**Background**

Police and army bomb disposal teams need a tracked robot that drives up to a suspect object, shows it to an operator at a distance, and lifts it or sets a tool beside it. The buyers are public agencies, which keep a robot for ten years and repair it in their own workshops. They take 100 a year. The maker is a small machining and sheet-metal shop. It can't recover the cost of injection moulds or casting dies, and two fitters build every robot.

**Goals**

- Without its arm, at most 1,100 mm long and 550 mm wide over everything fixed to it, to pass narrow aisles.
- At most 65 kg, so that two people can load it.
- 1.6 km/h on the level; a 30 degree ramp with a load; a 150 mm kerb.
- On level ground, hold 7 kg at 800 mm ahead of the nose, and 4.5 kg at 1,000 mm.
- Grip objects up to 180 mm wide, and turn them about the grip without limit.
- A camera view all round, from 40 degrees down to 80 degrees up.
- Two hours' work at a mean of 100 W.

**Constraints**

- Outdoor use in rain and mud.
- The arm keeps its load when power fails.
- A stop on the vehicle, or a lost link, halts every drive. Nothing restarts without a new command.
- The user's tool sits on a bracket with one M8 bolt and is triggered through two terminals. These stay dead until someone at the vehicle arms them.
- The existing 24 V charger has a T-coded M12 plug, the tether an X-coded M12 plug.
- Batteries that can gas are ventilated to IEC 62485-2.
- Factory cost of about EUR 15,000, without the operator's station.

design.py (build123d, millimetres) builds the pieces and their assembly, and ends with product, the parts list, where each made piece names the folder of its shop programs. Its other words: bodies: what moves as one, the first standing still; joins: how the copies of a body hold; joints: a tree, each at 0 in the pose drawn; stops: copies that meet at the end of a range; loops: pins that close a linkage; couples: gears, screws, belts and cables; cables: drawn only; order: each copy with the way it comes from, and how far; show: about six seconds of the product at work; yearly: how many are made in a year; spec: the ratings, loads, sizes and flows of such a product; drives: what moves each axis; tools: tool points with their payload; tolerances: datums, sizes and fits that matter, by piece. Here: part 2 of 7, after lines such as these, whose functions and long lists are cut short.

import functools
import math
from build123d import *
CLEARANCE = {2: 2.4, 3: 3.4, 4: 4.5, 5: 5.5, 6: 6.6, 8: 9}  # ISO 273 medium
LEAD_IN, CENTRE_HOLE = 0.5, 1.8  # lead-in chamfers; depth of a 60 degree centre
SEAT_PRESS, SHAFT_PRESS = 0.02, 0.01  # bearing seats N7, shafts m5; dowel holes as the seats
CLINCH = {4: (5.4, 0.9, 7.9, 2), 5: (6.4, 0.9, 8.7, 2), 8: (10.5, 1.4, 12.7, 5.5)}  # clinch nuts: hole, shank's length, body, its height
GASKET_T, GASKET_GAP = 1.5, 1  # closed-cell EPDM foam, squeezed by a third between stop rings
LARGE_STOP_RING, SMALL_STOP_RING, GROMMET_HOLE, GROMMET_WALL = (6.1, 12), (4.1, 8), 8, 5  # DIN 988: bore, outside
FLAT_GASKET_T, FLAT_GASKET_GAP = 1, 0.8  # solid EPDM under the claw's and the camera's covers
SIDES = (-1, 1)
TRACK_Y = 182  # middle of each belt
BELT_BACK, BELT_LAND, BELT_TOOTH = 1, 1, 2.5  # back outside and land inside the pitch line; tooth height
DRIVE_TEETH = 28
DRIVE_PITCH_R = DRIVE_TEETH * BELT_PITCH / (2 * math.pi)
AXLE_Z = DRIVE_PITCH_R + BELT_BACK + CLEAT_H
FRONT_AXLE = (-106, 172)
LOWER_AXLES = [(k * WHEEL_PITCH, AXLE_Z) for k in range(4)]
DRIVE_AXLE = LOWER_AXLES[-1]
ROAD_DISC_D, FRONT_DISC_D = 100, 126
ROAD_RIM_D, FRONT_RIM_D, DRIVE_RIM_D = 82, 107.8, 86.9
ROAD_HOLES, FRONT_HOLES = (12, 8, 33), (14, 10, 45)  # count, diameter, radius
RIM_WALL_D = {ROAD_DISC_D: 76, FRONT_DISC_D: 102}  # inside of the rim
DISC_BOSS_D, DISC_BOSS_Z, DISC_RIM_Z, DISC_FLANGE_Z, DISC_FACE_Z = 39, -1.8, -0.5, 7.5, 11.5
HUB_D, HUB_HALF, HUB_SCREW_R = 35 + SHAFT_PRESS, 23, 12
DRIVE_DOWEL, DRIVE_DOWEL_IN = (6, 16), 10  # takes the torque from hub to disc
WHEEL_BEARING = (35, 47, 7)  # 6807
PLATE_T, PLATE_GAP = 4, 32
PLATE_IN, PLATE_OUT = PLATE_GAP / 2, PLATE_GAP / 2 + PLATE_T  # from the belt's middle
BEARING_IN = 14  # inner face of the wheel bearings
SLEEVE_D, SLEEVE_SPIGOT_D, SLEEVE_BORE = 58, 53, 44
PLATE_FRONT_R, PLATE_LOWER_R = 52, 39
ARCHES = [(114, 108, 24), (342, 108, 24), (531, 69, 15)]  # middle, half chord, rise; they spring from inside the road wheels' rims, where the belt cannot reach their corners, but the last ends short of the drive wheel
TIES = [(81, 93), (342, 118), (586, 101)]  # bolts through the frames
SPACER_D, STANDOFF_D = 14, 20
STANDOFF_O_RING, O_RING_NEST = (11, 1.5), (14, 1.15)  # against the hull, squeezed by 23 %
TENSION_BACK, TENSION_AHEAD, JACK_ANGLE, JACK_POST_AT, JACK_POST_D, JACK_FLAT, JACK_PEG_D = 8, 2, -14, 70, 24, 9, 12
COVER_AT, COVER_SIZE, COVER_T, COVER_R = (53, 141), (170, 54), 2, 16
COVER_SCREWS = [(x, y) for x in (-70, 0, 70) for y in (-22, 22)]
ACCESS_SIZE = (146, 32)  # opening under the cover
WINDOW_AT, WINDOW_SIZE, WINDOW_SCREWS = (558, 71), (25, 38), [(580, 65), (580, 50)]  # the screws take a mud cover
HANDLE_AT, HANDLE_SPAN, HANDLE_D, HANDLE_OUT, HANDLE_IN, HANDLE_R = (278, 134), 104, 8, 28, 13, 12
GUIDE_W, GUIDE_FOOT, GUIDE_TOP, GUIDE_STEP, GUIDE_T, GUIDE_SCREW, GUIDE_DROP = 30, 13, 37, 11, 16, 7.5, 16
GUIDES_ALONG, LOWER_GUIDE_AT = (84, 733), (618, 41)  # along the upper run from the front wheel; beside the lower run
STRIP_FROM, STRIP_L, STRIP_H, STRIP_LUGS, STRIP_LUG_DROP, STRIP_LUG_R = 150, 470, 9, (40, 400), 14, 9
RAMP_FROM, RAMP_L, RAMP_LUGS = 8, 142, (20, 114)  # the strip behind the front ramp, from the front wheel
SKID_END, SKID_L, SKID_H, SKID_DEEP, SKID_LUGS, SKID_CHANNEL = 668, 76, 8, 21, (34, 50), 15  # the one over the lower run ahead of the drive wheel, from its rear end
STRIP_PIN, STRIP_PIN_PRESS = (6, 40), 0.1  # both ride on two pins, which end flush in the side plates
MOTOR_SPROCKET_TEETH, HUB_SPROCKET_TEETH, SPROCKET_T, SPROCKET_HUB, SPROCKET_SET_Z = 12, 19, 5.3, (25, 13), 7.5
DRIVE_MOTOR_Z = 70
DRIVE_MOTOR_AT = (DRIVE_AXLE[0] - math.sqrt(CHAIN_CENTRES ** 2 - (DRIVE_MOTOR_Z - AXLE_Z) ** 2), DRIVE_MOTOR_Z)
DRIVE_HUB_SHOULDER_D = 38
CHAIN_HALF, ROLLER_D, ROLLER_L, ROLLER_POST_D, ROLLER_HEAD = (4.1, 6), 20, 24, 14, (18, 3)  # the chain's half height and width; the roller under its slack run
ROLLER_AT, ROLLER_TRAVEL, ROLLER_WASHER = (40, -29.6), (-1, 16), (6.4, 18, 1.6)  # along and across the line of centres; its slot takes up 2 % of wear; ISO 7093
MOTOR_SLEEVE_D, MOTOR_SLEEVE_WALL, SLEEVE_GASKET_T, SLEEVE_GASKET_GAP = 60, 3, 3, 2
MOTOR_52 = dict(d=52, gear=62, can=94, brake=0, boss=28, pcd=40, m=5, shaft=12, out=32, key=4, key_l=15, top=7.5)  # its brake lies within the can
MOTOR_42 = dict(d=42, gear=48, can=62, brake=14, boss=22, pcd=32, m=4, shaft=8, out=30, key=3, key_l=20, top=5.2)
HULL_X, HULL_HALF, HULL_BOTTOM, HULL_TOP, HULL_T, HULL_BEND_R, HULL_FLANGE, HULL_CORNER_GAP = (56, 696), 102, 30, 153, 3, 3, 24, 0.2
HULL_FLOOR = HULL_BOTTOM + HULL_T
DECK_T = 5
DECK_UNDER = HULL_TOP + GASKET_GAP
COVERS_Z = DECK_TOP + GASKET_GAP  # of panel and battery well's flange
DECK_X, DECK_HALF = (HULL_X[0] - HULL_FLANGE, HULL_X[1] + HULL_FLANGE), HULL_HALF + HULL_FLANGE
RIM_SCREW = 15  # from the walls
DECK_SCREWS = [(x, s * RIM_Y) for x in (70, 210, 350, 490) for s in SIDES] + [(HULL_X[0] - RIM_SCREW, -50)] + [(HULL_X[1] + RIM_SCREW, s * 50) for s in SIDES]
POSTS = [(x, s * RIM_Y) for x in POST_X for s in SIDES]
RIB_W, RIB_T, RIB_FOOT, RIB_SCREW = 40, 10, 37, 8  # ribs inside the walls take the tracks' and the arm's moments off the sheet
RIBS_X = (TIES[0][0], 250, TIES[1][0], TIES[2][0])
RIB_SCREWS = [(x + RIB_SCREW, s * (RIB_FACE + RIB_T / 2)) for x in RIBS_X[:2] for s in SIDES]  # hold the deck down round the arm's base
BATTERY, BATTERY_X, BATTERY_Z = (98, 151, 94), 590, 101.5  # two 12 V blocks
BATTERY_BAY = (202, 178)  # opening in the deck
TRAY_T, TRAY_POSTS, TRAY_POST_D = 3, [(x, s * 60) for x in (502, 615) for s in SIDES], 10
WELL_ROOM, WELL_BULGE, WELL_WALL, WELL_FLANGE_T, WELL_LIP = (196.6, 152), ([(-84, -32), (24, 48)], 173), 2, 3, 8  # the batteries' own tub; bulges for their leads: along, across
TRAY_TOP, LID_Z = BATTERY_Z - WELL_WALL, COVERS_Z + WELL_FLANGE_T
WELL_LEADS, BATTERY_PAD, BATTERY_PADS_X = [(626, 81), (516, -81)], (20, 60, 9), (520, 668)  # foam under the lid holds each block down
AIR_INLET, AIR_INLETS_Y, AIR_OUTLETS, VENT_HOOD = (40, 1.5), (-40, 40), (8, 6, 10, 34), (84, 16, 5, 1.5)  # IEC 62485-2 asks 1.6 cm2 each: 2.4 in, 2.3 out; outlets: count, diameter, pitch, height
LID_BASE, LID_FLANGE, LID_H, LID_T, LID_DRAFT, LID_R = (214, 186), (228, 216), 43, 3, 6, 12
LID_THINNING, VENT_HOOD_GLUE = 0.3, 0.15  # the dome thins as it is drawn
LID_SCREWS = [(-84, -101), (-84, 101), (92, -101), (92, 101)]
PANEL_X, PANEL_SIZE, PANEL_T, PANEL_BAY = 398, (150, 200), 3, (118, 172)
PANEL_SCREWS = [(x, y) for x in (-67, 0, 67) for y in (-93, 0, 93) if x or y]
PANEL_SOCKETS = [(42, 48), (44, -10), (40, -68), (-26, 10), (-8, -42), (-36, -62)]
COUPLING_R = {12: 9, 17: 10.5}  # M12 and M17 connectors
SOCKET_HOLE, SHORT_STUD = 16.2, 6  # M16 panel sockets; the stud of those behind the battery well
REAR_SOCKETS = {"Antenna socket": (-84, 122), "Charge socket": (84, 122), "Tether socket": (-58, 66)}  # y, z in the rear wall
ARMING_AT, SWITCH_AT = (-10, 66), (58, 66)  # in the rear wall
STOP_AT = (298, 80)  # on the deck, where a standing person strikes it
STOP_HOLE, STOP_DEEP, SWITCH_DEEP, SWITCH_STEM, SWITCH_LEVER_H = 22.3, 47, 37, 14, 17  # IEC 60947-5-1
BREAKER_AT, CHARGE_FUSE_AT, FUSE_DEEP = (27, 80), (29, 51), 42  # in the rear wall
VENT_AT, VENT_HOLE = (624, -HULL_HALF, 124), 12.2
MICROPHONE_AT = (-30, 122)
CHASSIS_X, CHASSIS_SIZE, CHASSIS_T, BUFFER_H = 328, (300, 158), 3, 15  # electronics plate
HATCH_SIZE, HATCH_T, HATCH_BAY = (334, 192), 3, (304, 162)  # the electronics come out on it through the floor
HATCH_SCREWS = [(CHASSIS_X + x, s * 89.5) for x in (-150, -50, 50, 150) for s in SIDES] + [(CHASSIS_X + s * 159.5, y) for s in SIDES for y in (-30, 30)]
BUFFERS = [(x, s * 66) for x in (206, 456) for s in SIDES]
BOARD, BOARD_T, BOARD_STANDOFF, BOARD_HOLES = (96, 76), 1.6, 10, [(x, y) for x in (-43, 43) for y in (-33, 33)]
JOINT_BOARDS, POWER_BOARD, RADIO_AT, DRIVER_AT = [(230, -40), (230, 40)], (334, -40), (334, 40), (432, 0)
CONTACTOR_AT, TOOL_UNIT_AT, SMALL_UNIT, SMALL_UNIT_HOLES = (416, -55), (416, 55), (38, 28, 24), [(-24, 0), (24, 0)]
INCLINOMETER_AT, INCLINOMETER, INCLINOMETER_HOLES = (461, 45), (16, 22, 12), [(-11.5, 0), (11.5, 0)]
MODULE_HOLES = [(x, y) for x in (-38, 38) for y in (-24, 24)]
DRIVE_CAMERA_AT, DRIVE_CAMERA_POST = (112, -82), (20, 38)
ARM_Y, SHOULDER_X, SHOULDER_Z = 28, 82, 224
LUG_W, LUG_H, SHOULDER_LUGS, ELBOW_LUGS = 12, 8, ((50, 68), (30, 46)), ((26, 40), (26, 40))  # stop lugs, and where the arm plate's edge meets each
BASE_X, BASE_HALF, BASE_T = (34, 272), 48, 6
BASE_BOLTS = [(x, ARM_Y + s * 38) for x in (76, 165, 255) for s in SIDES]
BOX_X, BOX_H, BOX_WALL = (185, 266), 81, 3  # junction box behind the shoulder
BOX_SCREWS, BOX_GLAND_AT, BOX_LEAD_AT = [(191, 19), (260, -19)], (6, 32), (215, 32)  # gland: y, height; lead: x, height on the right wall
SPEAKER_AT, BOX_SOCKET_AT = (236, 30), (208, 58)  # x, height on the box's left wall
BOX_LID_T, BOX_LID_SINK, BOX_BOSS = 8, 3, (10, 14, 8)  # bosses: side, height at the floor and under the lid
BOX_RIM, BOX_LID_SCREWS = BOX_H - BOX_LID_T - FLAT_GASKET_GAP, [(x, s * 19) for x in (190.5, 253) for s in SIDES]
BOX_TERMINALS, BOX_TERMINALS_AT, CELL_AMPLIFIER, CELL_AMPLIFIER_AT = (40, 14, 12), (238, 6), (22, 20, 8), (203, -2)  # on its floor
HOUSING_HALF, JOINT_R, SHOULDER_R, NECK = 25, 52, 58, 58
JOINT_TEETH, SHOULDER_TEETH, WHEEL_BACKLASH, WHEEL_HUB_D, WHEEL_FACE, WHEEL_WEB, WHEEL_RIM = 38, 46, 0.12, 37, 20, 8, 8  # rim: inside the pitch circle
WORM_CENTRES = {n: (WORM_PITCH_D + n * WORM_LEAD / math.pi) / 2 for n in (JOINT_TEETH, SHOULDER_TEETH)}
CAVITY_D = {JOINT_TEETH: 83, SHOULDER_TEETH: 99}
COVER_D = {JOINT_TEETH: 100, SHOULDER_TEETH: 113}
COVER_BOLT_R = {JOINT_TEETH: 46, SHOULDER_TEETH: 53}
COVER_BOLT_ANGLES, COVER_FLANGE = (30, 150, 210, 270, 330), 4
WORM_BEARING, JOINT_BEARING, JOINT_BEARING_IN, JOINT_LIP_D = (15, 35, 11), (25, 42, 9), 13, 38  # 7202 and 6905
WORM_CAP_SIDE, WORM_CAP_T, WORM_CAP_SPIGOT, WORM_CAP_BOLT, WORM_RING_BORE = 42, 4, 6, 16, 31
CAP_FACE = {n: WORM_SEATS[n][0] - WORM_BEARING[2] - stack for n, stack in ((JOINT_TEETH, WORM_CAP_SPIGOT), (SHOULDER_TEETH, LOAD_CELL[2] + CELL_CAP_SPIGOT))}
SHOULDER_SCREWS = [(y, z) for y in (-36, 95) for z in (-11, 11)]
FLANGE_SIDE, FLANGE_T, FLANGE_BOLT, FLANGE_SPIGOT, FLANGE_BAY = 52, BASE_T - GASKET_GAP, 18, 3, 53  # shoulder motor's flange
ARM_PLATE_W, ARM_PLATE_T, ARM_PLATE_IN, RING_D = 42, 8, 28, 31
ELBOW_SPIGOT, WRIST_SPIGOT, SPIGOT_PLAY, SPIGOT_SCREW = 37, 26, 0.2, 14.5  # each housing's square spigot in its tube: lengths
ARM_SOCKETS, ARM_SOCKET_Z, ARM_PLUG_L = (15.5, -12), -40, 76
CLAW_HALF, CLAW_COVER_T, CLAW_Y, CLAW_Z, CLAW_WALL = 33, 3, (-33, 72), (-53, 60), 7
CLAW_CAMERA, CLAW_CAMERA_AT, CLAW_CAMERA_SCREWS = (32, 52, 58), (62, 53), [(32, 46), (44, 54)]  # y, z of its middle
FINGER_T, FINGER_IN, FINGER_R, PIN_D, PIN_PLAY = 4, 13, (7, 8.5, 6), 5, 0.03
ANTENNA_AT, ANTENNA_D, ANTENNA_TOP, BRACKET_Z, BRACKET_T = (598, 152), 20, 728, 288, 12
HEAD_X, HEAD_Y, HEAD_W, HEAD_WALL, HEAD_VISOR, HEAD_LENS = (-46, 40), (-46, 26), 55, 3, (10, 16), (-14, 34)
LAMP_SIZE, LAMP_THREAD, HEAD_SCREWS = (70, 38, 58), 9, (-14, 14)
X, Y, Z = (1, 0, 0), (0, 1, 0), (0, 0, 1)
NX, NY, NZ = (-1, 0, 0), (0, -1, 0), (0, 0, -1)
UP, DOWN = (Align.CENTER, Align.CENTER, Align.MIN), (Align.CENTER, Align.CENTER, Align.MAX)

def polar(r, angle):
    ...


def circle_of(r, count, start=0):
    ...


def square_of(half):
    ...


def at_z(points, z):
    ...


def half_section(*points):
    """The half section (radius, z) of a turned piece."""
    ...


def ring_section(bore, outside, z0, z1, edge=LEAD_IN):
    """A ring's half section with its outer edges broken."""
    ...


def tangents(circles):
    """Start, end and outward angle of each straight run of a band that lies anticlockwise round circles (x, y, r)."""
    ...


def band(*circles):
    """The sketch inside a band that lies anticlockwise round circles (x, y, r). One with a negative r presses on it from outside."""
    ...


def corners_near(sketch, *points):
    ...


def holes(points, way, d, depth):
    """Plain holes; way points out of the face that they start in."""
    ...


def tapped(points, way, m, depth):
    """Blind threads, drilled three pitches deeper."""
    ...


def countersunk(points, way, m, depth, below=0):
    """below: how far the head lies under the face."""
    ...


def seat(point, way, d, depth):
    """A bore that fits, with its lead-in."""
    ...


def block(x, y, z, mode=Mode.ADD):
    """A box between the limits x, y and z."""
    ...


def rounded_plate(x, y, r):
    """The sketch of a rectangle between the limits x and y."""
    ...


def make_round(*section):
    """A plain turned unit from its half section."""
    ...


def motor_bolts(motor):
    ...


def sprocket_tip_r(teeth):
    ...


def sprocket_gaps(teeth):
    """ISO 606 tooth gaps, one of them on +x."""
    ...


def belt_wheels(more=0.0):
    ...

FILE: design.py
def make_socket(stud_d, stud_l, m=12):
    """A round socket with its coupling thread m, on a flange at z = 0."""
    flange = COUPLING_R[m] + 0.5
    return make_round((0, -stud_l), (stud_d / 2, -stud_l), (stud_d / 2, 0), (flange, 0), (flange, 4), (m / 2, 4), (m / 2, 13), (0, 13))


def make_angled_plug(m=12):
    """Stands on its socket's flange; the cable leaves toward +x."""
    r = COUPLING_R[m]
    with BuildPart() as plug:
        revolve(half_section((m / 2, 4), (r, 4), (r, 16), (r - 1, 17), (r - 1, 35), (r - 3, 37), (0, 37), (0, 13), (m / 2, 13)), Axis.Z)
        with Locations(Plane(origin=(0, 0, 27), z_dir=X)):
            Cylinder(r - 1.5, 28, align=UP)
            with Locations((0, 0, 28)):
                Cone(r - 2, r - 3.5, 18, align=UP)
    return plug.part


def make_straight_plug():
    return make_round((6, 4), (9, 4), (9, 16), (8, 17), (8, 34), (5.5, 48), (0, 48), (0, 13), (6, 13))


def make_socket_cap():
    return make_round((6, 4), (8.5, 4), (8.5, 18), (5, 22), (0, 22), (0, 13), (6, 13))


def make_arm_socket():
    return make_round((0, -7), (6, -7), (6, 0), (9.5, 0), (9.5, 4), (11, 5), (11, 21), (8.5, 21), (8.5, 30), (0, 30))


def make_arm_plug():
    return make_round((8.5, 21), (10.5, 21), (10.5, 40), (10, 41), (10, 56), (7.5, 60), (6.8, ARM_PLUG_L - 5), (7.6, ARM_PLUG_L - 5), (7.6, ARM_PLUG_L), (0, ARM_PLUG_L), (0, 30), (8.5, 30))


def make_gland():
    with BuildPart() as gland:
        revolve(half_section((3.2, -8), (6, -8), (6, 5.5), (8.3, 5.5), (8.3, 16), (6, 22), (3.2, 22)), Axis.Z)
        with BuildSketch():
            RegularPolygon(7.5, 6, major_radius=False)
            Circle(5, mode=Mode.SUBTRACT)
        extrude(amount=3.5)
    return gland.part


def make_grommet(bore=5, wall=GROMMET_WALL):
    r, hole = bore / 2, GROMMET_HOLE / 2
    return make_round((r, -wall - 1.5), (hole, -wall - 1.5), (hole + 1, -wall), (hole, -wall), (hole, 0), (hole + 1.5, 0), (hole + 1.5, 1.5), (r + 1, 4), (r, 4))


def make_stop_button():
    return make_round((0, -13), (11, -13), (11, 0), (14.75, 0), (14.75, 10), (13.75, 11), (0, 11))


def make_stop_head():
    return make_round((0, 11), (9, 11), (9, 20), (15, 20), (15, 30), (13.5, 35), (9, 38.2), (0, 39))


def make_arming_switch():
    """With its key drawn out."""
    with BuildPart() as switch:
        add(make_stop_button())
        with Locations((0, 0, 11)):
            Cylinder(8, 3, align=UP)
            Box(8, 1.6, 6, mode=Mode.SUBTRACT)
    return switch.part


def make_stop_contacts():
    """Clipped onto the button's end behind the wall."""
    with BuildPart() as contacts:
        extrude(Plane.XY.offset(-19) * rounded_plate((-14.75, 14.75), (-14.75, 14.75), 2), 6)
        block((-4.85, 4.85), (-19, 19), (-STOP_DEEP, -19))
    return contacts.part


def make_main_switch():
    """Its body lies against the wall's inside, z = 0."""
    with BuildPart() as switch:
        revolve(half_section((0, -SWITCH_DEEP), (19, -SWITCH_DEEP), (19, 0), (11, 0), (11, SWITCH_STEM), (0, SWITCH_STEM)), Axis.Z)
        with Locations((0, 0, SWITCH_STEM)):
            Box(6, 6, 8, align=UP)  # spindle
        holes([(0, 0, SWITCH_STEM + 8)], Z, 3, 9)
    return switch.part


def make_switch_lever():
    with BuildPart() as lever:
        with Locations((0, 0, SWITCH_STEM)):
            Cylinder(11, 5, align=UP)
            Cylinder(6, SWITCH_LEVER_H, align=UP)
            Box(7, 26, SWITCH_LEVER_H, align=UP)
            Box(6.1, 6.1, 8, align=UP, mode=Mode.SUBTRACT)
        countersunk([(0, 0, SWITCH_STEM + SWITCH_LEVER_H)], Z, 3, SWITCH_LEVER_H)
    return lever.part


def make_o_ring(bore, cord):
    with BuildPart() as ring:
        Torus((bore + cord) / 2, cord / 2)
    return ring.part


def make_fuse_holder():
    return make_round((0, -FUSE_DEEP), (7, -FUSE_DEEP), (7, -12), (8, -12), (8, 0), (10, 0), (10, 4), (8.5, 4), (8, 14), (0, 14))


def make_breaker():
    """Its body lies against the wall's inside, z = 0; the reset button stands under a boot."""
    return make_round((0, HULL_T - FUSE_DEEP), (13, HULL_T - FUSE_DEEP), (13, 0), (8, 0), (8, 8), (6.5, 8), (5.5, 17), (0, 17))


def make_vent():
    return make_round((3, -7), (6, -7), (6, 0), (8.5, 0), (8.5, 5), (7, 6.5), (0, 6.5), (0, 3), (3, 3))


def make_microphone():
    return make_round((0, -12), (8, -12), (8, 0), (11, 0), (11, 30), (9, 34), (7, 34), (7, 33), (0, 33))


def make_speaker():
    return make_round((0, 1.5), (15, 0.5), (15, 0), (18, 0), (18, 2.5), (9, 3.5), (9, 5.5), (0, 5.5))


def make_binding_post():
    return make_round((0, -8), (2, -8), (2, 0), (6.5, 0), (6.5, 3), (5.5, 4), (8, 5), (7.5, 16), (6, 17), (2, 17), (2, 8), (0, 8))


def make_accessory_socket():
    with BuildPart() as socket:
        revolve(half_section((0, -3.5), (4, -3.5), (4, 0), (9, 0), (9, 7), (12, 8), (12, 14), (9, 16), (0, 16)), Axis.Z)
        with Locations((0, 0, 12)):
            with PolarLocations(14, 6):
                Cylinder(4, 9, mode=Mode.SUBTRACT)
    return socket.part


def make_antenna():
    r, ferrule, top = ANTENNA_D / 2, 52, ANTENNA_TOP - BRACKET_Z - BRACKET_T
    return make_round((0, -22), (4, -22), (4, -BRACKET_T), (6, -BRACKET_T), (6, 0), (8, 0), (8, 18), (r, 20), (r, ferrule - 0.6), (r - 0.6, ferrule), (r, ferrule + 0.6), (r, top - 2), (r - 2, top), (0, top))


def make_drive_camera():
    """Stands on its foot and looks toward -x."""
    with BuildPart() as camera:
        with Locations(Plane(origin=(-30, 0, 25), z_dir=X)):
            Cylinder(22, 56, align=UP)
            Cylinder(18, 9, align=UP, mode=Mode.SUBTRACT)
            with Locations((0, 0, 56)):
                Cone(22, 12, 8, align=UP)
                Cylinder(9, 42, align=UP)
            with Locations((0, 0, 5)):
                Cylinder(8, 4, align=UP)  # lens
        block((-12, 12), (-10, 10), (0, 8))
        holes([(0, 0, 0)], NZ, 6, 10)
    return camera.part


def make_claw_camera():
    """In the claw's frame; it looks along z."""
    (w, h, l), (y, z) = CLAW_CAMERA, CLAW_CAMERA_AT
    with BuildPart() as camera:
        extrude(Plane.XY.offset(z - l / 2) * rounded_plate((CLAW_HALF, CLAW_HALF + w), (y - h / 2, y + h / 2), 5), l)
        extrude(Plane.XY.offset(z + l / 2) * rounded_plate((CLAW_HALF + 3, CLAW_HALF + w - 3), (y - h / 2 + 3, y + h / 2 - 3), 3), -4, mode=Mode.SUBTRACT)
        with Locations((CLAW_HALF + w / 2, y + 8, z + l / 2 - 4)):
            Cylinder(8, 3, align=UP)  # lens
            with Locations((-7, -22), (7, -22)):
                Cylinder(4, 2, align=UP)  # lamps
        holes([(CLAW_HALF, b, a) for a, b in CLAW_CAMERA_SCREWS], NX, 3, 7)
    return camera.part


def make_zoom_camera():
    """A block camera on its base, y up; it looks toward -x."""
    with BuildPart() as camera:
        block((-26, 30), (0, 52), (-20, 20))
        with Locations(Plane(origin=(-26, HEAD_LENS[0] - HEAD_Y[0] - HEAD_WALL, 0), z_dir=NX)):
            Cylinder(16, 15, align=UP)
        holes([(x, 0, 0) for x in HEAD_SCREWS], NY, 3, 7)
    return camera.part


def make_lamp():
    """On its foot, y up; it shines toward -x."""
    l, h, w = LAMP_SIZE
    with BuildPart() as lamp:
        extrude(Plane.YZ.offset(3 - l / 2) * rounded_plate((6, 6 + h), (-w / 2, w / 2), 8), l)
        block((-20, 26), (0, 6), (-14, 14))
        with Locations(Plane(origin=(3 + l / 2, 5 + h / 2, 0), z_dir=X)):  # cable inlet
            Cylinder(6, 5, align=UP)
            Cylinder(4, 10, align=UP)
        holes([(3 - l / 2, 6 + h / 2, s * 14) for s in SIDES], NX, 23, 4)  # lenses
        holes([(x, 0, 0) for x in HEAD_SCREWS], NY, 4, LAMP_THREAD)
    return lamp.part


# ---------------------------------------------------------------- tracks: plates lie in x (along the robot) and y (up)
UPPER_RUN_FRONT, UPPER_RUN_OUT = tangents(belt_wheels(-BELT_LAND - BELT_TOOTH))[1][1:]
UPPER_RUN = Location(UPPER_RUN_FRONT, (0, 0, UPPER_RUN_OUT - 90))  # along the tips of the belt's teeth, toward the rear
JACK_LINE = Location((*FRONT_AXLE, 0), (0, 0, JACK_ANGLE))  # the jack's head and lock nut lie behind the access cover
UPPER_GUIDES = [UPPER_RUN * Pos(s, -GUIDE_DROP) for s in GUIDES_ALONG]
LOWER_GUIDE = Pos(*LOWER_GUIDE_AT) * Rot(0, 0, 180)
STRIP_PLACE = UPPER_RUN * Pos(STRIP_FROM, -0.2)
RAMP_TOP, _, RAMP_OUT = tangents(belt_wheels(-BELT_LAND - BELT_TOOTH))[2]
RAMP_PLACE = Location(RAMP_TOP, (0, 0, RAMP_OUT + 90)) * Rot(180, 0, 0) * Pos(RAMP_FROM, -0.2)
SKID_PLACE = Pos(SKID_END, AXLE_Z - DRIVE_PITCH_R + BELT_LAND + BELT_TOOTH + 0.2) * Rot(0, 0, 180)
STRIP_SCREWS, RAMP_PINS, SKID_PINS = [[tuple((place * Pos(s, -STRIP_LUG_DROP)).position)[:2] for s in lugs] for place, lugs in ((STRIP_PLACE, STRIP_LUGS), (RAMP_PLACE, RAMP_LUGS), (SKID_PLACE, SKID_LUGS))]
CHAIN_LINE = Plane(origin=(*DRIVE_MOTOR_AT, 0), x_dir=Vector(DRIVE_AXLE) - Vector(DRIVE_MOTOR_AT), z_dir=Z).location
ROLLER_PLACE = CHAIN_LINE * Pos(*ROLLER_AT)
HANDLE_LEGS = [(HANDLE_AT[0] + s * HANDLE_SPAN / 2, HANDLE_AT[1]) for s in SIDES]


def guide_screws(guides):
    return [tuple((place * Pos(s * GUIDE_SCREW, 0)).position)[:2] for place in guides for s in SIDES]


def side_plate_outline():
    with BuildSketch() as outline:
        add(band((*LOWER_AXLES[0], PLATE_LOWER_R), (*DRIVE_AXLE, PLATE_LOWER_R), (*FRONT_AXLE, PLATE_FRONT_R)))
        for middle, half, rise in ARCHES:
            r = (half ** 2 + rise ** 2) / (2 * rise)
            with Locations((middle, AXLE_Z - PLATE_LOWER_R + rise - r)):
                Circle(r, mode=Mode.SUBTRACT)
        with Locations(*LOWER_AXLES):
            Circle(SLEEVE_SPIGOT_D / 2 + 0.1, mode=Mode.SUBTRACT)
        with Locations(JACK_LINE * Pos((TENSION_BACK - TENSION_AHEAD) / 2, 0)):
            SlotCenterToCenter(TENSION_BACK + TENSION_AHEAD, SLEEVE_SPIGOT_D + 0.2, mode=Mode.SUBTRACT)
        with Locations(JACK_LINE * Pos(JACK_POST_AT, 0)):
            Circle(JACK_PEG_D / 2 + 0.1, mode=Mode.SUBTRACT)
        with Locations(*TIES):
            Circle(CLEARANCE[8] / 2, mode=Mode.SUBTRACT)
        with Locations(*STRIP_SCREWS):
            Circle(CLEARANCE[5] / 2, mode=Mode.SUBTRACT)
        with Locations(*RAMP_PINS, *SKID_PINS):
            Circle(STRIP_PIN[0] / 2 + 0.1, mode=Mode.SUBTRACT)
        with Locations(COVER_AT):
            RectangleRounded(*ACCESS_SIZE, 10, mode=Mode.SUBTRACT)
            with Locations(*COVER_SCREWS):
                Circle(3 / 2, mode=Mode.SUBTRACT)  # M3
    return outline.sketch


def make_outer_plate():
    with BuildPart() as plate:
        extrude(side_plate_outline(), PLATE_T)
        with BuildSketch():
            with Locations(WINDOW_AT):
                RectangleRounded(*WINDOW_SIZE, 3)
        extrude(amount=PLATE_T, mode=Mode.SUBTRACT)
        holes(at_z(HANDLE_LEGS, PLATE_T), Z, CLEARANCE[8], PLATE_T)
        holes(at_z(guide_screws([*UPPER_GUIDES, LOWER_GUIDE]), PLATE_T), Z, 4, PLATE_T)
        holes(at_z(WINDOW_SCREWS, PLATE_T), Z, 5, PLATE_T)
    return plate.part


def make_inner_plate():
    with BuildPart() as plate:
        extrude(side_plate_outline(), PLATE_T)
        holes([(*DRIVE_MOTOR_AT, PLATE_T)], Z, MOTOR_52["boss"] + 0.2, PLATE_T)
        holes([(DRIVE_MOTOR_AT[0] + x, DRIVE_MOTOR_AT[1] + y, PLATE_T) for x, y in motor_bolts(MOTOR_52)], Z, CLEARANCE[5], PLATE_T)
        holes(at_z(guide_screws(UPPER_GUIDES), PLATE_T), Z, 4, PLATE_T)
        with BuildSketch():  # the chain roller's slot
            with Locations(ROLLER_PLACE * Pos(0, sum(ROLLER_TRAVEL) / 2)):
                SlotCenterToCenter(ROLLER_TRAVEL[1] - ROLLER_TRAVEL[0], CLEARANCE[6], rotation=90)
        extrude(amount=PLATE_T, mode=Mode.SUBTRACT)
    return plate.part


def make_access_cover():
    with BuildPart() as cover:
        with BuildSketch():
            RectangleRounded(*COVER_SIZE, COVER_R)
        extrude(amount=COVER_T)
        holes(at_z(COVER_SCREWS, COVER_T), Z, CLEARANCE[3], COVER_T)
    return cover.part


def make_axle_sleeve():
    end, race, spigot = BEARING_IN + WHEEL_BEARING[2], (WHEEL_BEARING[1] - SEAT_PRESS) / 2, SLEEVE_SPIGOT_D / 2
    half = [(SLEEVE_D / 2, PLATE_IN), (spigot, PLATE_IN), (spigot, end - LEAD_IN), (spigot - LEAD_IN, end), (race + LEAD_IN, end), (race, end - LEAD_IN), (race, BEARING_IN), (SLEEVE_BORE / 2, BEARING_IN)]
    with BuildPart() as sleeve:
        revolve(half_section(*half, *[(r, -z) for r, z in half[::-1]]), Axis.Z)
    return sleeve.part


def make_drive_cup():
    lip, race, spigot, foot = BEARING_IN + WHEEL_BEARING[2], (WHEEL_BEARING[1] - SEAT_PRESS) / 2, SLEEVE_SPIGOT_D / 2, PLATE_IN - 3
    with BuildPart() as cup:
        revolve(half_section((race + LEAD_IN, foot), (SLEEVE_D / 2, foot), (SLEEVE_D / 2, PLATE_IN), (spigot, PLATE_IN), (spigot, lip + 0.7), (spigot - LEAD_IN, lip + 1.2),
                             (SLEEVE_BORE / 2, lip + 1.2), (SLEEVE_BORE / 2, lip), (race, lip), (race, foot + LEAD_IN)), Axis.Z)
    return cup.part


def hub_threads():
    for s in SIDES:
        tapped([(x * HUB_SCREW_R, 0, s * HUB_HALF) for x in SIDES], (0, 0, s), 6, 16)


def make_wheel_hub():
    with BuildPart() as hub:
        revolve(ring_section(12, HUB_D, -HUB_HALF, HUB_HALF), Axis.Z)
        hub_threads()
    return hub.part


def drive_hub_section(stock=0):
    """stock: left on the journals for grinding."""
    journal = HUB_D / 2 + stock
    half = [(sprocket_tip_r(HUB_SPROCKET_TEETH), SPROCKET_T / 2), (DRIVE_HUB_SHOULDER_D / 2, SPROCKET_T / 2), (DRIVE_HUB_SHOULDER_D / 2, BEARING_IN - 0.1), (journal, BEARING_IN - 0.1),
            (journal, HUB_HALF - LEAD_IN - stock), (HUB_D / 2 - LEAD_IN, HUB_HALF), (6, HUB_HALF)]
    return half_section(*half, *[(r, -z) for r, z in half[::-1]])


def make_drive_hub():
    with BuildPart() as hub:
        revolve(drive_hub_section(), Axis.Z)
        extrude(sprocket_gaps(HUB_SPROCKET_TEETH), SPROCKET_T, both=True, mode=Mode.SUBTRACT)
        hub_threads()
        for s in SIDES:
            holes([(0, HUB_SCREW_R, s * HUB_HALF)], (0, 0, s), DRIVE_DOWEL[0] - SEAT_PRESS, DRIVE_DOWEL_IN + 2.5)
    return hub.part


def disc_section(disc_d, rim_d):
    """A wheel disc before its pocket is milled; z = 0 lies on the hub's end."""
    r, socket = disc_d / 2, (HUB_D + 0.04) / 2
    return half_section((0, 0), (socket, 0), (socket, DISC_BOSS_Z), (DISC_BOSS_D / 2, DISC_BOSS_Z), (DISC_BOSS_D / 2, DISC_RIM_Z), (rim_d / 2 - LEAD_IN, DISC_RIM_Z), (rim_d / 2, DISC_RIM_Z + LEAD_IN),
                        (rim_d / 2, DISC_FLANGE_Z), (r - LEAD_IN, DISC_FLANGE_Z), (r, DISC_FLANGE_Z + LEAD_IN), (r, DISC_FACE_Z - 1.5), (r - 1.5, DISC_FACE_Z), (0, DISC_FACE_Z))


def make_disc(disc_d, rim_d, pattern, teeth=0):
    count, hole_d, hole_r = pattern
    with BuildPart() as disc:
        revolve(disc_section(disc_d, rim_d), Axis.Z)
        with BuildSketch(Plane.XY.offset(DISC_FLANGE_Z)):
            Circle(RIM_WALL_D[disc_d] / 2)
            Circle(DISC_BOSS_D / 2, mode=Mode.SUBTRACT)
        extrude(amount=DISC_RIM_Z - DISC_FLANGE_Z, mode=Mode.SUBTRACT)
        holes(at_z(circle_of(hole_r, count, 180 / count), DISC_FACE_Z), Z, hole_d, DISC_FACE_Z - DISC_FLANGE_Z)
        holes([(s * HUB_SCREW_R, 0, DISC_FACE_Z) for s in SIDES], Z, CLEARANCE[6], DISC_FACE_Z)
        if teeth:  # T10 grooves and the dowel's hole
            holes([(0, HUB_SCREW_R, 0)], NZ, DRIVE_DOWEL[0] + PIN_PLAY, DRIVE_DOWEL[1] - DRIVE_DOWEL_IN + 1)
            with BuildSketch(mode=Mode.PRIVATE) as groove:
                Polygon((rim_d / 2 - 2.8, -2.1), (rim_d / 2 + 1, -3.6), (rim_d / 2 + 1, 3.6), (rim_d / 2 - 2.8, 2.1), align=None)
                fillet(groove.vertices().group_by(Axis.X)[0], 1.3)
            with BuildSketch(Plane.XY.offset(DISC_FLANGE_Z)):
                with PolarLocations(0, teeth):
                    add(groove.sketch)
            extrude(amount=DISC_RIM_Z - DISC_FLANGE_Z, mode=Mode.SUBTRACT)
    return disc.part


def make_road_disc():
    return make_disc(ROAD_DISC_D, ROAD_RIM_D, ROAD_HOLES)


def make_front_disc():
    return make_disc(FRONT_DISC_D, FRONT_RIM_D, FRONT_HOLES)


def make_drive_disc():
    return make_disc(ROAD_DISC_D, DRIVE_RIM_D, ROAD_HOLES, DRIVE_TEETH)


def strip_outline(length, high, lugs, deep=STRIP_LUG_DROP + STRIP_LUG_R):
    """The belt's teeth slide on y = 0, clear of the side plates' edges. Each lug reaches from one place to another."""
    with BuildSketch() as side:
        add(rounded_plate((0, length), (-high, 0), high / 2 - 0.5))
        for first, last in lugs:
            add(rounded_plate((first - STRIP_LUG_R, last + STRIP_LUG_R), (-deep, -0.5), deep - STRIP_LUG_DROP - 2))
        fillet(corners_near(side, *[(s + k * STRIP_LUG_R, -high) for lug in lugs for k, s in zip(SIDES, lug)]), 6.5)
    return side.sketch


def make_slide_strip():
    with BuildPart() as strip:
        extrude(strip_outline(STRIP_L, STRIP_H, [(s, s) for s in STRIP_LUGS]), PLATE_IN, both=True)
        for k in SIDES:
            tapped([(s, -STRIP_LUG_DROP, k * PLATE_IN) for s in STRIP_LUGS], (0, 0, k), 5, 13)
    return strip.part


def make_pinned_strip(length, high, pins, deep=STRIP_LUG_DROP + STRIP_LUG_R):
    """Deep from pin to pin: a kerb bears on it."""
    with BuildPart() as strip:
        extrude(strip_outline(length, high, [pins], deep), PLATE_IN - 0.1, both=True)
        holes([(s, -STRIP_LUG_DROP, PLATE_IN) for s in pins], Z, STRIP_PIN[0] - STRIP_PIN_PRESS, PLATE_GAP)
    return strip.part


def make_ramp_strip():
    return make_pinned_strip(RAMP_L, STRIP_H, RAMP_LUGS)


def make_tail_skid():
    with BuildPart() as skid:
        add(make_pinned_strip(SKID_L, SKID_H, SKID_LUGS, SKID_DEEP))
        block((0, SKID_L), (-SKID_DEEP, -SKID_H), (-SKID_CHANNEL / 2, SKID_CHANNEL / 2), Mode.SUBTRACT)  # the chain runs here
    return skid.part


def make_roller_post():
    """Stands on the inner plate, z = 0, and is clamped in its slot."""
    r, neck, (head_d, head_t) = ROLLER_POST_D / 2, ROLLER_L + 0.3, ROLLER_HEAD
    with BuildPart() as post:
        revolve(half_section((0, 0), (r - 0.3, 0), (r, 0.3), (r, neck), (head_d / 2, neck), (head_d / 2, neck + head_t), (0, neck + head_t)), Axis.Z)
        tapped([(0, 0, 0)], NZ, 6, 17)
    return post.part


def make_chain_roller():
    with BuildPart() as roller:
        revolve(ring_section(ROLLER_POST_D + 0.2, ROLLER_D, 0, ROLLER_L), Axis.Z)
    return roller.part


def make_belt_guide():
    with BuildPart() as guide:
        with BuildSketch() as face:
            with Locations((0, (GUIDE_TOP - GUIDE_FOOT) / 2)):
                Rectangle(GUIDE_W, GUIDE_TOP + GUIDE_FOOT)
            fillet(face.vertices().group_by(Axis.Y)[-1], 12)
            fillet(face.vertices().group_by(Axis.Y)[0], 6)
        extrude(amount=GUIDE_T)
        block((-GUIDE_W, GUIDE_W), (GUIDE_FOOT, GUIDE_TOP), (0, GUIDE_STEP), Mode.SUBTRACT)
        screws = [(s * GUIDE_SCREW, 0, GUIDE_T) for s in SIDES]
        holes(screws, Z, CLEARANCE[4], GUIDE_T)
        holes(screws, Z, 8, 4)
    return guide.part


def make_frame_spacer():
    with BuildPart() as spacer:
        revolve(ring_section(8.5, SPACER_D, -PLATE_IN, PLATE_IN, 0.3), Axis.Z)
    return spacer.part

def make_jack_post():
    half = [(JACK_POST_D / 2, PLATE_IN), (JACK_PEG_D / 2, PLATE_IN), (JACK_PEG_D / 2, PLATE_OUT - LEAD_IN), (JACK_PEG_D / 2 - LEAD_IN, PLATE_OUT), (0, PLATE_OUT)]
    with BuildPart() as post:
        revolve(half_section(*half, *[(r, -z) for r, z in half[::-1]]), Axis.Z)
        block((JACK_FLAT, JACK_POST_D), (-JACK_POST_D, JACK_POST_D), (-9, 9), Mode.SUBTRACT)
        holes([(JACK_FLAT, 0, 0)], X, 8, JACK_POST_D)
    return post.part


STANDOFF_L = TRACK_Y - PLATE_OUT - HULL_HALF
MOTOR_SLEEVE_L = STANDOFF_L - SLEEVE_GASKET_GAP


def make_standoff():
    with BuildPart() as standoff:
        revolve(ring_section(0, STANDOFF_D, 0, STANDOFF_L), Axis.Z)
        tapped([(0, 0, 0)], NZ, 8, 20)
        tapped([(0, 0, STANDOFF_L)], Z, 8, 20)
        holes([(0, 0, STANDOFF_L)], Z, *O_RING_NEST)
    return standoff.part


def make_motor_sleeve():
    with BuildPart() as sleeve:
        with BuildSketch():
            Circle(MOTOR_SLEEVE_D / 2)
            Circle(MOTOR_SLEEVE_D / 2 - MOTOR_SLEEVE_WALL, mode=Mode.SUBTRACT)
        extrude(amount=MOTOR_SLEEVE_L)
    return sleeve.part


def make_sleeve_gasket():
    with BuildPart() as gasket:
        Cylinder(MOTOR_SLEEVE_D / 2 + 1, SLEEVE_GASKET_T, align=UP)
        holes([(0, 0, SLEEVE_GASKET_T)], Z, MOTOR_52["d"], SLEEVE_GASKET_T)
    return gasket.part


def make_handle():
    """Its legs pass through the plate's face at z = 0."""
    with BuildPart() as handle:
        with BuildLine() as path:
            FilletPolyline(*[(s * HANDLE_SPAN / 2, 0, z) for s, z in ((-1, -HANDLE_IN), (-1, HANDLE_OUT), (1, HANDLE_OUT), (1, -HANDLE_IN))], radius=HANDLE_R)
        with BuildSketch(Plane.XY.offset(-HANDLE_IN)):
            with Locations((-HANDLE_SPAN / 2, 0)):
                Circle(HANDLE_D / 2)
        sweep(path=path.line)
    return handle.part


# ---------------------------------------------------------------- hull, in the robot's own frame
HULL_MID, HULL_HALF_L = sum(HULL_X) / 2, (HULL_X[1] - HULL_X[0]) / 2
WORM_X = SHOULDER_X + WORM_CENTRES[SHOULDER_TEETH]
SIDE_WALL_HOLES = [(*DRIVE_MOTOR_AT, MOTOR_52["d"] + 1), *[(x, z, CLEARANCE[8]) for x, z in TIES]]  # x, z, diameter
REAR_WALL_HOLES = [*[(y, z, SOCKET_HOLE) for y, z in (*REAR_SOCKETS.values(), BREAKER_AT, CHARGE_FUSE_AT)], (*ARMING_AT, STOP_HOLE), (*SWITCH_AT, STOP_HOLE)]  # y, z, diameter
FRONT_WALL_HOLES = [(*MICROPHONE_AT, SOCKET_HOLE)]
FLOOR_HOLES = [(x, y, CLEARANCE[3]) for x, y in TRAY_POSTS]
RIM_HOLES = [(x, y, CLINCH[5][0]) for x, y in DECK_SCREWS] + [(x, y, CLEARANCE[6]) for x, y in POSTS]
DECK_STOPS = [*DECK_SCREWS, *POSTS, (HULL_X[0] - RIM_SCREW, ARM_Y)]  # the last one carries the arm's base


def hull_section(half):
    """Floor, two walls whose outsides stand half from the middle, and their flanges."""
    t, r = HULL_T, HULL_BEND_R
    with BuildSketch() as section:
        right = [(half, HULL_BOTTOM), (half, HULL_TOP - t), (half + HULL_FLANGE, HULL_TOP - t), (half + HULL_FLANGE, HULL_TOP), (half - t, HULL_TOP), (half - t, HULL_FLOOR)]
        Polygon(*right[:3], *right[3:], *[(-u, v) for u, v in right[::-1]], align=None)
        fillet(corners_near(section, *[(s * u, v) for s in SIDES for u, v in (right[0], right[4])]), r + t)
        fillet(corners_near(section, *[(s * u, v) for s in SIDES for u, v in (right[1], right[5])]), r)
    return section.sketch


@functools.cache
def make_hull_tub():
    bend, end_half = HULL_BEND_R + HULL_T, HULL_HALF - HULL_T - HULL_CORNER_GAP
    with BuildPart() as hull:
        extrude(Plane.YZ.offset(HULL_MID) * hull_section(HULL_HALF), HULL_HALF_L, both=True)
        for s in SIDES:  # the side walls' bends end where the floor does
            block((HULL_MID + s * (HULL_HALF_L - bend), HULL_MID + s * HULL_HALF_L), (-HULL_HALF, HULL_HALF), (HULL_BOTTOM, HULL_BOTTOM + bend + HULL_T), Mode.SUBTRACT)
        with BuildPart():
            extrude(Pos(HULL_MID, 0, 0) * (Plane.XZ * hull_section(HULL_HALF_L)), end_half, both=True)
            for s in SIDES:
                block(HULL_X, (s * (HULL_HALF - bend), s * HULL_HALF), (HULL_BOTTOM, HULL_BOTTOM + bend + HULL_T), Mode.SUBTRACT)
        for x, z, d in SIDE_WALL_HOLES:
            for s in SIDES:
                holes([(x, s * HULL_HALF, z)], (0, s, 0), d, HULL_T)
        for x, way, openings in ((HULL_X[0], NX, FRONT_WALL_HOLES), (HULL_X[1], X, REAR_WALL_HOLES)):
            for y, z, d in openings:
                holes([(x, y, z)], way, d, HULL_T)
        for z, openings in ((HULL_FLOOR, FLOOR_HOLES), (HULL_TOP, RIM_HOLES)):
            for x, y, d in openings:
                holes([(x, y, z)], Z, d, HULL_T)
        holes([VENT_AT], NY, VENT_HOLE, HULL_T)
        holes(at_z(HATCH_SCREWS, HULL_FLOOR), Z, CLINCH[4][0], HULL_T)
        with BuildSketch(Plane.XY.offset(HULL_BOTTOM)):
            with Locations((CHASSIS_X, 0)):
                RectangleRounded(*HATCH_BAY, 6)
        extrude(amount=HULL_T, mode=Mode.SUBTRACT)
    return hull.part


def make_hull_rib():
    """x along the hull from a track's bolt, y up. One shape fits every bolt's height, and passes the track motor."""
    heights = [z for _, z in TIES]
    with BuildPart() as rib:
        with BuildSketch():
            add(rounded_plate((-RIB_W / 2, RIB_W / 2), (RIB_FOOT, DECK_UNDER), 3))
            with Locations((0, (min(heights) + max(heights)) / 2)):
                SlotCenterToCenter(max(heights) - min(heights), CLEARANCE[8], rotation=90, mode=Mode.SUBTRACT)
            with Locations((DRIVE_MOTOR_AT[0] - RIBS_X[-1], DRIVE_MOTOR_Z)):
                Circle(MOTOR_52["d"] / 2 + 1, mode=Mode.SUBTRACT)
            with Locations((-RIB_W / 2, DECK_UNDER)):
                RectangleRounded(RIB_W - 8, 8, 3, mode=Mode.SUBTRACT)  # under the panel's screws
        extrude(amount=RIB_T)
        tapped([(RIB_SCREW, DECK_UNDER, RIB_T / 2)], Y, 5, 12)
    return rib.part


def make_corner_seal(side):
    """Sealant in a front corner of the hull: it fills the bends' reliefs, the seam and the gap between the flanges."""
    front, wall, reach = HULL_X[0], side * HULL_HALF, HULL_BEND_R + 2 * HULL_T
    with BuildPart() as seal:
        block((front, front + reach), (wall - side * reach, wall), (HULL_BOTTOM, HULL_TOP))
        foot = seal.edges().group_by(Axis.Z)[0]
        fillet([foot.sort_by(Axis.X)[0], foot.sort_by(Axis.Y, reverse=side > 0)[0]], HULL_BEND_R + HULL_T)
        block((front - reach, front + reach), (wall - side * reach, wall + side * reach), (HULL_TOP - HULL_T, HULL_TOP))
        block((RIBS_X[0] - RIB_W / 2, front + reach), (0, wall - side * HULL_T), (RIB_FOOT, HULL_TOP), Mode.SUBTRACT)
        add(make_hull_tub(), mode=Mode.SUBTRACT)
    return seal.part


def make_gasket(middle, size, corner, bay, bay_corner, stops, ring):
    """A foam frame with a nest for each stop ring, outside its sealing land."""
    with BuildPart() as gasket:
        with BuildSketch():
            with Locations((middle, 0)):
                RectangleRounded(*size, corner)
                RectangleRounded(*bay, bay_corner, mode=Mode.SUBTRACT)
        extrude(amount=GASKET_T)
        holes(at_z(stops, GASKET_T), Z, ring[1], GASKET_T)
    return gasket.part


def make_deck_gasket():
    return make_gasket(HULL_MID, (DECK_X[1] - DECK_X[0], 2 * DECK_HALF), HULL_FLANGE, (2 * HULL_HALF_L, 2 * HULL_HALF), 3, DECK_STOPS, LARGE_STOP_RING)


def make_hatch_gasket():
    return make_gasket(CHASSIS_X, HATCH_SIZE, 8, HATCH_BAY, 6, HATCH_SCREWS, SMALL_STOP_RING)


def make_panel_gasket():
    return make_gasket(0, PANEL_SIZE, 6, PANEL_BAY, 5, PANEL_SCREWS, SMALL_STOP_RING)


def make_lid_gasket():
    return make_gasket(0, LID_FLANGE, 10, [size - 2 * LID_T for size in LID_BASE], LID_R - LID_T, LID_SCREWS, SMALL_STOP_RING)


def make_flange_gasket():
    with BuildPart() as gasket:
        with BuildSketch():
            RectangleRounded(FLANGE_SIDE, FLANGE_SIDE, 5)
            Circle(MOTOR_42["d"] / 2 + 0.5, mode=Mode.SUBTRACT)
        extrude(amount=GASKET_T)
    return gasket.part


def make_hatch():
    with BuildPart() as hatch:
        with BuildSketch():
            with Locations((CHASSIS_X, 0)):
                RectangleRounded(*HATCH_SIZE, 8)
        extrude(amount=HATCH_T)
        countersunk(at_z(HATCH_SCREWS + BUFFERS, 0), NZ, 4, HATCH_T)  # the belly slides over a step's edge
    return hatch.part


def make_deck():
    with BuildPart() as deck:
        with BuildSketch():
            add(rounded_plate(DECK_X, (-DECK_HALF, DECK_HALF), HULL_FLANGE))
            with Locations((BATTERY_X, 0)):
                RectangleRounded(*BATTERY_BAY, 5, mode=Mode.SUBTRACT)
            with Locations((PANEL_X, 0)):
                RectangleRounded(*PANEL_BAY, 5, mode=Mode.SUBTRACT)
        extrude(amount=DECK_T)
        holes(at_z(DECK_SCREWS + RIB_SCREWS, DECK_T), Z, CLEARANCE[5], DECK_T)
        holes([(*STOP_AT, DECK_T)], Z, STOP_HOLE, DECK_T)
        holes(at_z([*POSTS, DRIVE_CAMERA_AT], DECK_T), Z, CLEARANCE[6], DECK_T)
        holes([(WORM_X, ARM_Y, DECK_T)], Z, MOTOR_42["d"] + 1, DECK_T)
        holes(at_z(BASE_BOLTS, DECK_T), Z, CLINCH[8][0], DECK_T)
        holes([(PANEL_X + x, y, DECK_T) for x, y in PANEL_SCREWS] + [(BATTERY_X + x, y, DECK_T) for x, y in LID_SCREWS], Z, 4, DECK_T)
    return deck.part


def make_arm_base():
    with BuildPart() as base:
        with BuildSketch():
            add(rounded_plate(BASE_X, (ARM_Y - BASE_HALF, ARM_Y + BASE_HALF), 8))
            with Locations((WORM_X, ARM_Y)):
                RectangleRounded(FLANGE_BAY, FLANGE_BAY, 5, mode=Mode.SUBTRACT)
        extrude(amount=BASE_T)
        holes(at_z(BASE_BOLTS, BASE_T), Z, CLEARANCE[8], BASE_T)
        countersunk([(SHOULDER_X + y, ARM_Y + z, 0) for y, z in SHOULDER_SCREWS], NZ, 6, BASE_T)
        countersunk([(x, ARM_Y + y, 0) for x, y in BOX_SCREWS], NZ, 3, BASE_T)
    return base.part


def box_outline():
    return rounded_plate(BOX_X, (-HOUSING_HALF, HOUSING_HALF), 1)


def box_room(bosses=()):
    with BuildSketch() as room:
        add(rounded_plate((BOX_X[0] + BOX_WALL, BOX_X[1] - BOX_WALL), (BOX_WALL - HOUSING_HALF, HOUSING_HALF - BOX_WALL), 2))
        for at in bosses:
            with Locations(at):
                RectangleRounded(BOX_BOSS[0], BOX_BOSS[0], 1.5, mode=Mode.SUBTRACT)
    return room.sketch


def make_junction_box():
    """A tub on z = 0, about the arm's middle. It holds the speaker, the drive camera's socket, and the plugs of the elbow's and the load cell's leads."""
    half, wall, (boss, low, high) = HOUSING_HALF, BOX_WALL, BOX_BOSS
    with BuildPart() as box:
        extrude(box_outline(), BOX_RIM)
        for bosses, z0, z1 in ((BOX_SCREWS, wall, low), ((), low, BOX_RIM - high), (BOX_LID_SCREWS, BOX_RIM - high, BOX_RIM)):
            extrude(Plane.XY.offset(z0) * box_room(bosses), z1 - z0, mode=Mode.SUBTRACT)
        holes(at_z(BOX_SCREWS, 0), NZ, 4, 9)  # heat-set inserts M3
        holes(at_z(BOX_LID_SCREWS, BOX_RIM), Z, 4, 6.5)
        holes([(SPEAKER_AT[0] + x, -half, SPEAKER_AT[1] + z) for x, z in [(0, 0), *circle_of(6, 6), *circle_of(12, 12)]], NY, 3, wall)
        holes([(BOX_SOCKET_AT[0], -half, BOX_SOCKET_AT[1])], NY, SOCKET_HOLE + 0.3, wall)
        holes([(BOX_X[1], *BOX_GLAND_AT)], X, 12.4, wall)
        holes([(BOX_LEAD_AT[0], half, BOX_LEAD_AT[1])], Y, 12.4, wall)  # the elbow motor's lead
    return box.part


def make_box_gasket():
    with BuildPart() as gasket:
        extrude(box_outline() - box_room(BOX_LID_SCREWS), FLAT_GASKET_T)
        holes(at_z(BOX_LID_SCREWS, FLAT_GASKET_T), Z, CLEARANCE[3], FLAT_GASKET_T)
    return gasket.part


def make_box_lid():
    with BuildPart() as lid:
        block(BOX_X, (-HOUSING_HALF, HOUSING_HALF), (0, BOX_LID_T))
        fillet(lid.edges().filter_by(Axis.Y).group_by(Axis.X)[-1].sort_by(Axis.Z)[-1], 6)
        holes(at_z(BOX_LID_SCREWS, BOX_LID_T), Z, CLEARANCE[3] + 0.2, BOX_LID_T)
        holes(at_z(BOX_LID_SCREWS, BOX_LID_T), Z, 6.5, BOX_LID_SINK)
        holes([(CELL_AMPLIFIER_AT[0], 0, BOX_LID_T)], Z, GROMMET_HOLE, BOX_LID_T)  # the load cell's lead
        holes([(CELL_AMPLIFIER_AT[0], 0, 0)], NZ, 12, BOX_LID_T - GROMMET_WALL)
    return lid.part


def make_connector_panel():
    with BuildPart() as panel:
        with BuildSketch():
            RectangleRounded(*PANEL_SIZE, 6)
        extrude(amount=PANEL_T)
        holes(at_z(PANEL_SOCKETS, PANEL_T), Z, SOCKET_HOLE, PANEL_T)
        holes(at_z(PANEL_SCREWS, PANEL_T), Z, CLEARANCE[4], PANEL_T)
    return panel.part


def lid_form(wall):
    """The lid's dome, wall inside its outer face."""
    lean = (LID_H - wall) * math.tan(math.radians(LID_DRAFT))
    with BuildPart() as form:
        for z, less in ((0, wall), (LID_H - wall, wall + lean)):
            with BuildSketch(Plane.XY.offset(z)):
                RectangleRounded(LID_BASE[0] - 2 * less, LID_BASE[1] - 2 * less, LID_R - less)
        loft(ruled=True)
        fillet(form.edges().group_by(Axis.Z)[-1], 4 - wall)
    return form.part


LID_WALL = Pos(0, LID_BASE[1] / 2, 0) * Rot(LID_DRAFT, 0, 0) * Plane(origin=(0, 0, AIR_OUTLETS[3]), x_dir=NX, z_dir=Y).location  # on the lid's right wall: y up, z outward
LID_OUTLETS = [(LID_WALL * Pos((k - (AIR_OUTLETS[0] - 1) / 2) * AIR_OUTLETS[2], 0)).position for k in range(AIR_OUTLETS[0])]


def make_battery_lid():
    with BuildPart() as lid:
        with BuildSketch():
            RectangleRounded(*LID_FLANGE, 10)
        extrude(amount=LID_T)
        add(lid_form(LID_THINNING))
        add(lid_form(LID_T), mode=Mode.SUBTRACT)
        holes(at_z(LID_SCREWS, LID_T), Z, 5, LID_T)
        outward = Plane(LID_WALL).z_dir
        holes([point + outward for point in LID_OUTLETS], outward, AIR_OUTLETS[1], LID_T + 2)
    return lid.part


def make_vent_hood():
    """Keeps rain out of the lid's air outlets; it is open downward."""
    long, high, deep, wall = VENT_HOOD
    top = AIR_OUTLETS[1] / 2 + wall + 0.5
    with BuildPart() as hood:
        extrude(rounded_plate((-long / 2, long / 2), (top - high, top), 1), deep)
        block((2 * wall - long / 2, long / 2 - 2 * wall), (top - high, top - wall), (0, deep - wall), Mode.SUBTRACT)
    return hood.part


def well_outline(more):
    (long, wide), (bulges, across) = WELL_ROOM, WELL_BULGE
    with BuildSketch() as outline:
        RectangleRounded(long + 2 * more, wide + 2 * more, 3 + more)
        for start, end in bulges:
            add(rounded_plate((start - more, end + more), (-across / 2 - more, across / 2 + more), 3 + more))
    return outline.sketch


def make_battery_well():
    """Stands on the tray. Its flange shuts the hull on the lid's gasket, so that the batteries breathe outside air only: in under the lid's rim and over the lip."""
    wide, deep = AIR_INLET
    with BuildPart() as well:
        with BuildSketch(Plane.XY.offset(COVERS_Z)):
            RectangleRounded(*LID_FLANGE, 10)
        extrude(amount=WELL_FLANGE_T)
        with Locations(*[(0, y, LID_Z) for y in AIR_INLETS_Y]):
            Box(LID_FLANGE[0], wide, deep, align=DOWN, mode=Mode.SUBTRACT)
        extrude(Plane.XY.offset(TRAY_TOP) * well_outline(WELL_WALL), LID_Z + WELL_LIP - TRAY_TOP)
        extrude(Plane.XY.offset(BATTERY_Z) * well_outline(0), BATTERY[2], mode=Mode.SUBTRACT)
        holes(at_z(LID_SCREWS, LID_Z), Z, 5, WELL_FLANGE_T)
        holes([(x - BATTERY_X, y, BATTERY_Z) for x, y in WELL_LEADS], Z, GROMMET_HOLE, WELL_WALL)
    return well.part


def make_battery_pad():
    with BuildPart() as pad:
        with BuildSketch():
            RectangleRounded(*BATTERY_PAD[:2], 3)
        extrude(amount=BATTERY_PAD[2])
    return pad.part


def make_battery_tray():
    with BuildPart() as tray:
        extrude(rounded_plate((BATTERY_X - BATTERY[0], BATTERY_X + BATTERY[0]), (-BATTERY[1] / 2, BATTERY[1] / 2), 4), TRAY_T)
        countersunk(at_z(TRAY_POSTS, TRAY_T), Z, 3, TRAY_T)
    return tray.part


def make_post(d, length, m, depth):
    with BuildPart() as post:
        revolve(ring_section(0, d, 0, length), Axis.Z)
        tapped([(0, 0, 0)], NZ, m, depth)
        tapped([(0, 0, length)], Z, m, depth)
    return post.part


def make_tray_post():
    return make_post(TRAY_POST_D, TRAY_TOP - TRAY_T - HULL_FLOOR, 3, 9)


BOARD_POINTS = [(x + a, y + b) for x, y in [*JOINT_BOARDS, POWER_BOARD] for a, b in BOARD_HOLES]
MODULE_POINTS = [(x + a, y + b) for x, y in (RADIO_AT, DRIVER_AT) for a, b in MODULE_HOLES] + [(x + a, y + b) for x, y in (CONTACTOR_AT, TOOL_UNIT_AT) for a, b in SMALL_UNIT_HOLES]
MODULE_POINTS += [(INCLINOMETER_AT[0] + a, INCLINOMETER_AT[1] + b) for a, b in INCLINOMETER_HOLES]


def make_electronics_plate():
    with BuildPart() as plate:
        with BuildSketch():
            with Locations((CHASSIS_X, 0)):
                RectangleRounded(*CHASSIS_SIZE, 6)
        extrude(amount=CHASSIS_T)
        holes(at_z(BUFFERS, CHASSIS_T), Z, CLEARANCE[4], CHASSIS_T)
        holes(at_z(BOARD_POINTS + MODULE_POINTS, CHASSIS_T), Z, 3, CHASSIS_T)
    return plate.part


def make_board():
    with BuildPart() as board:
        with BuildSketch():
            Rectangle(*BOARD)
        extrude(amount=BOARD_T)
        holes(at_z(BOARD_HOLES, BOARD_T), Z, 3.2, BOARD_T)
    return board.part


def make_power_board():
    return make_board()


def make_joint_board():
    return make_board()


def make_camera_post():
    with BuildPart() as post:
        revolve(ring_section(CLEARANCE[6], DRIVE_CAMERA_POST[0], 0, DRIVE_CAMERA_POST[1]), Axis.Z)
    return post.part


# ---------------------------------------------------------------- worm joints: z is the joint's axis, y points to the worm, x along it to the motor
WORM_BORE, JOINT_SHAFT_D = WORM_BEARING[1] + 0.02, JOINT_BEARING[0] + SHAFT_PRESS  # H7: the worm's bearings slide in, and the cap clamps them


def cover_bolts(teeth):
    return [polar(COVER_BOLT_R[teeth], a) for a in COVER_BOLT_ANGLES]


def worm_cavities(teeth, bore_end):
    """Room for wheel, bearing, cover, worm and cap."""
    axis, floor = WORM_CENTRES[teeth], COVER_FLANGE - HOUSING_HALF
    holes([(0, 0, -HOUSING_HALF)], NZ, COVER_D[teeth] + 0.4, COVER_FLANGE)
    seat((0, 0, floor), NZ, CAVITY_D[teeth], JOINT_BEARING_IN - floor)
    seat((0, 0, JOINT_BEARING_IN), NZ, JOINT_BEARING[1] - SEAT_PRESS, JOINT_BEARING[2])
    holes([(0, 0, HOUSING_HALF)], Z, JOINT_LIP_D, HOUSING_HALF)
    tapped(at_z(cover_bolts(teeth), floor), NZ, 4, 8)
    seat((CAP_FACE[teeth], axis, 0), NX, WORM_BORE, bore_end - CAP_FACE[teeth])
    tapped([(CAP_FACE[teeth], axis + y, z) for y, z in square_of(WORM_CAP_BOLT)], NX, 4, 8)


def stop_lugs(ends, spans):
    """On a housing's closed side: the arm plate's edge meets one at each of the angles ends."""
    for side, end, along in zip(SIDES, ends, spans):
        extrude(Location((0, 0, HOUSING_HALF), (0, 0, end)) * rounded_plate(along, (side * ARM_PLATE_W / 2, side * (ARM_PLATE_W / 2 + LUG_W)), 3), LUG_H)


def spigot_screws(length, half):
    """Through the tube's sides into three corners of a spigot; the motor's lead lies in the fourth."""
    return {way: [(x, y, way[2] * half) for x in (NECK + 8, NECK + length - 7) for y in rows] for way, rows in ((NZ, (-SPIGOT_SCREW, SPIGOT_SCREW)), (Z, (-SPIGOT_SCREW,)))}
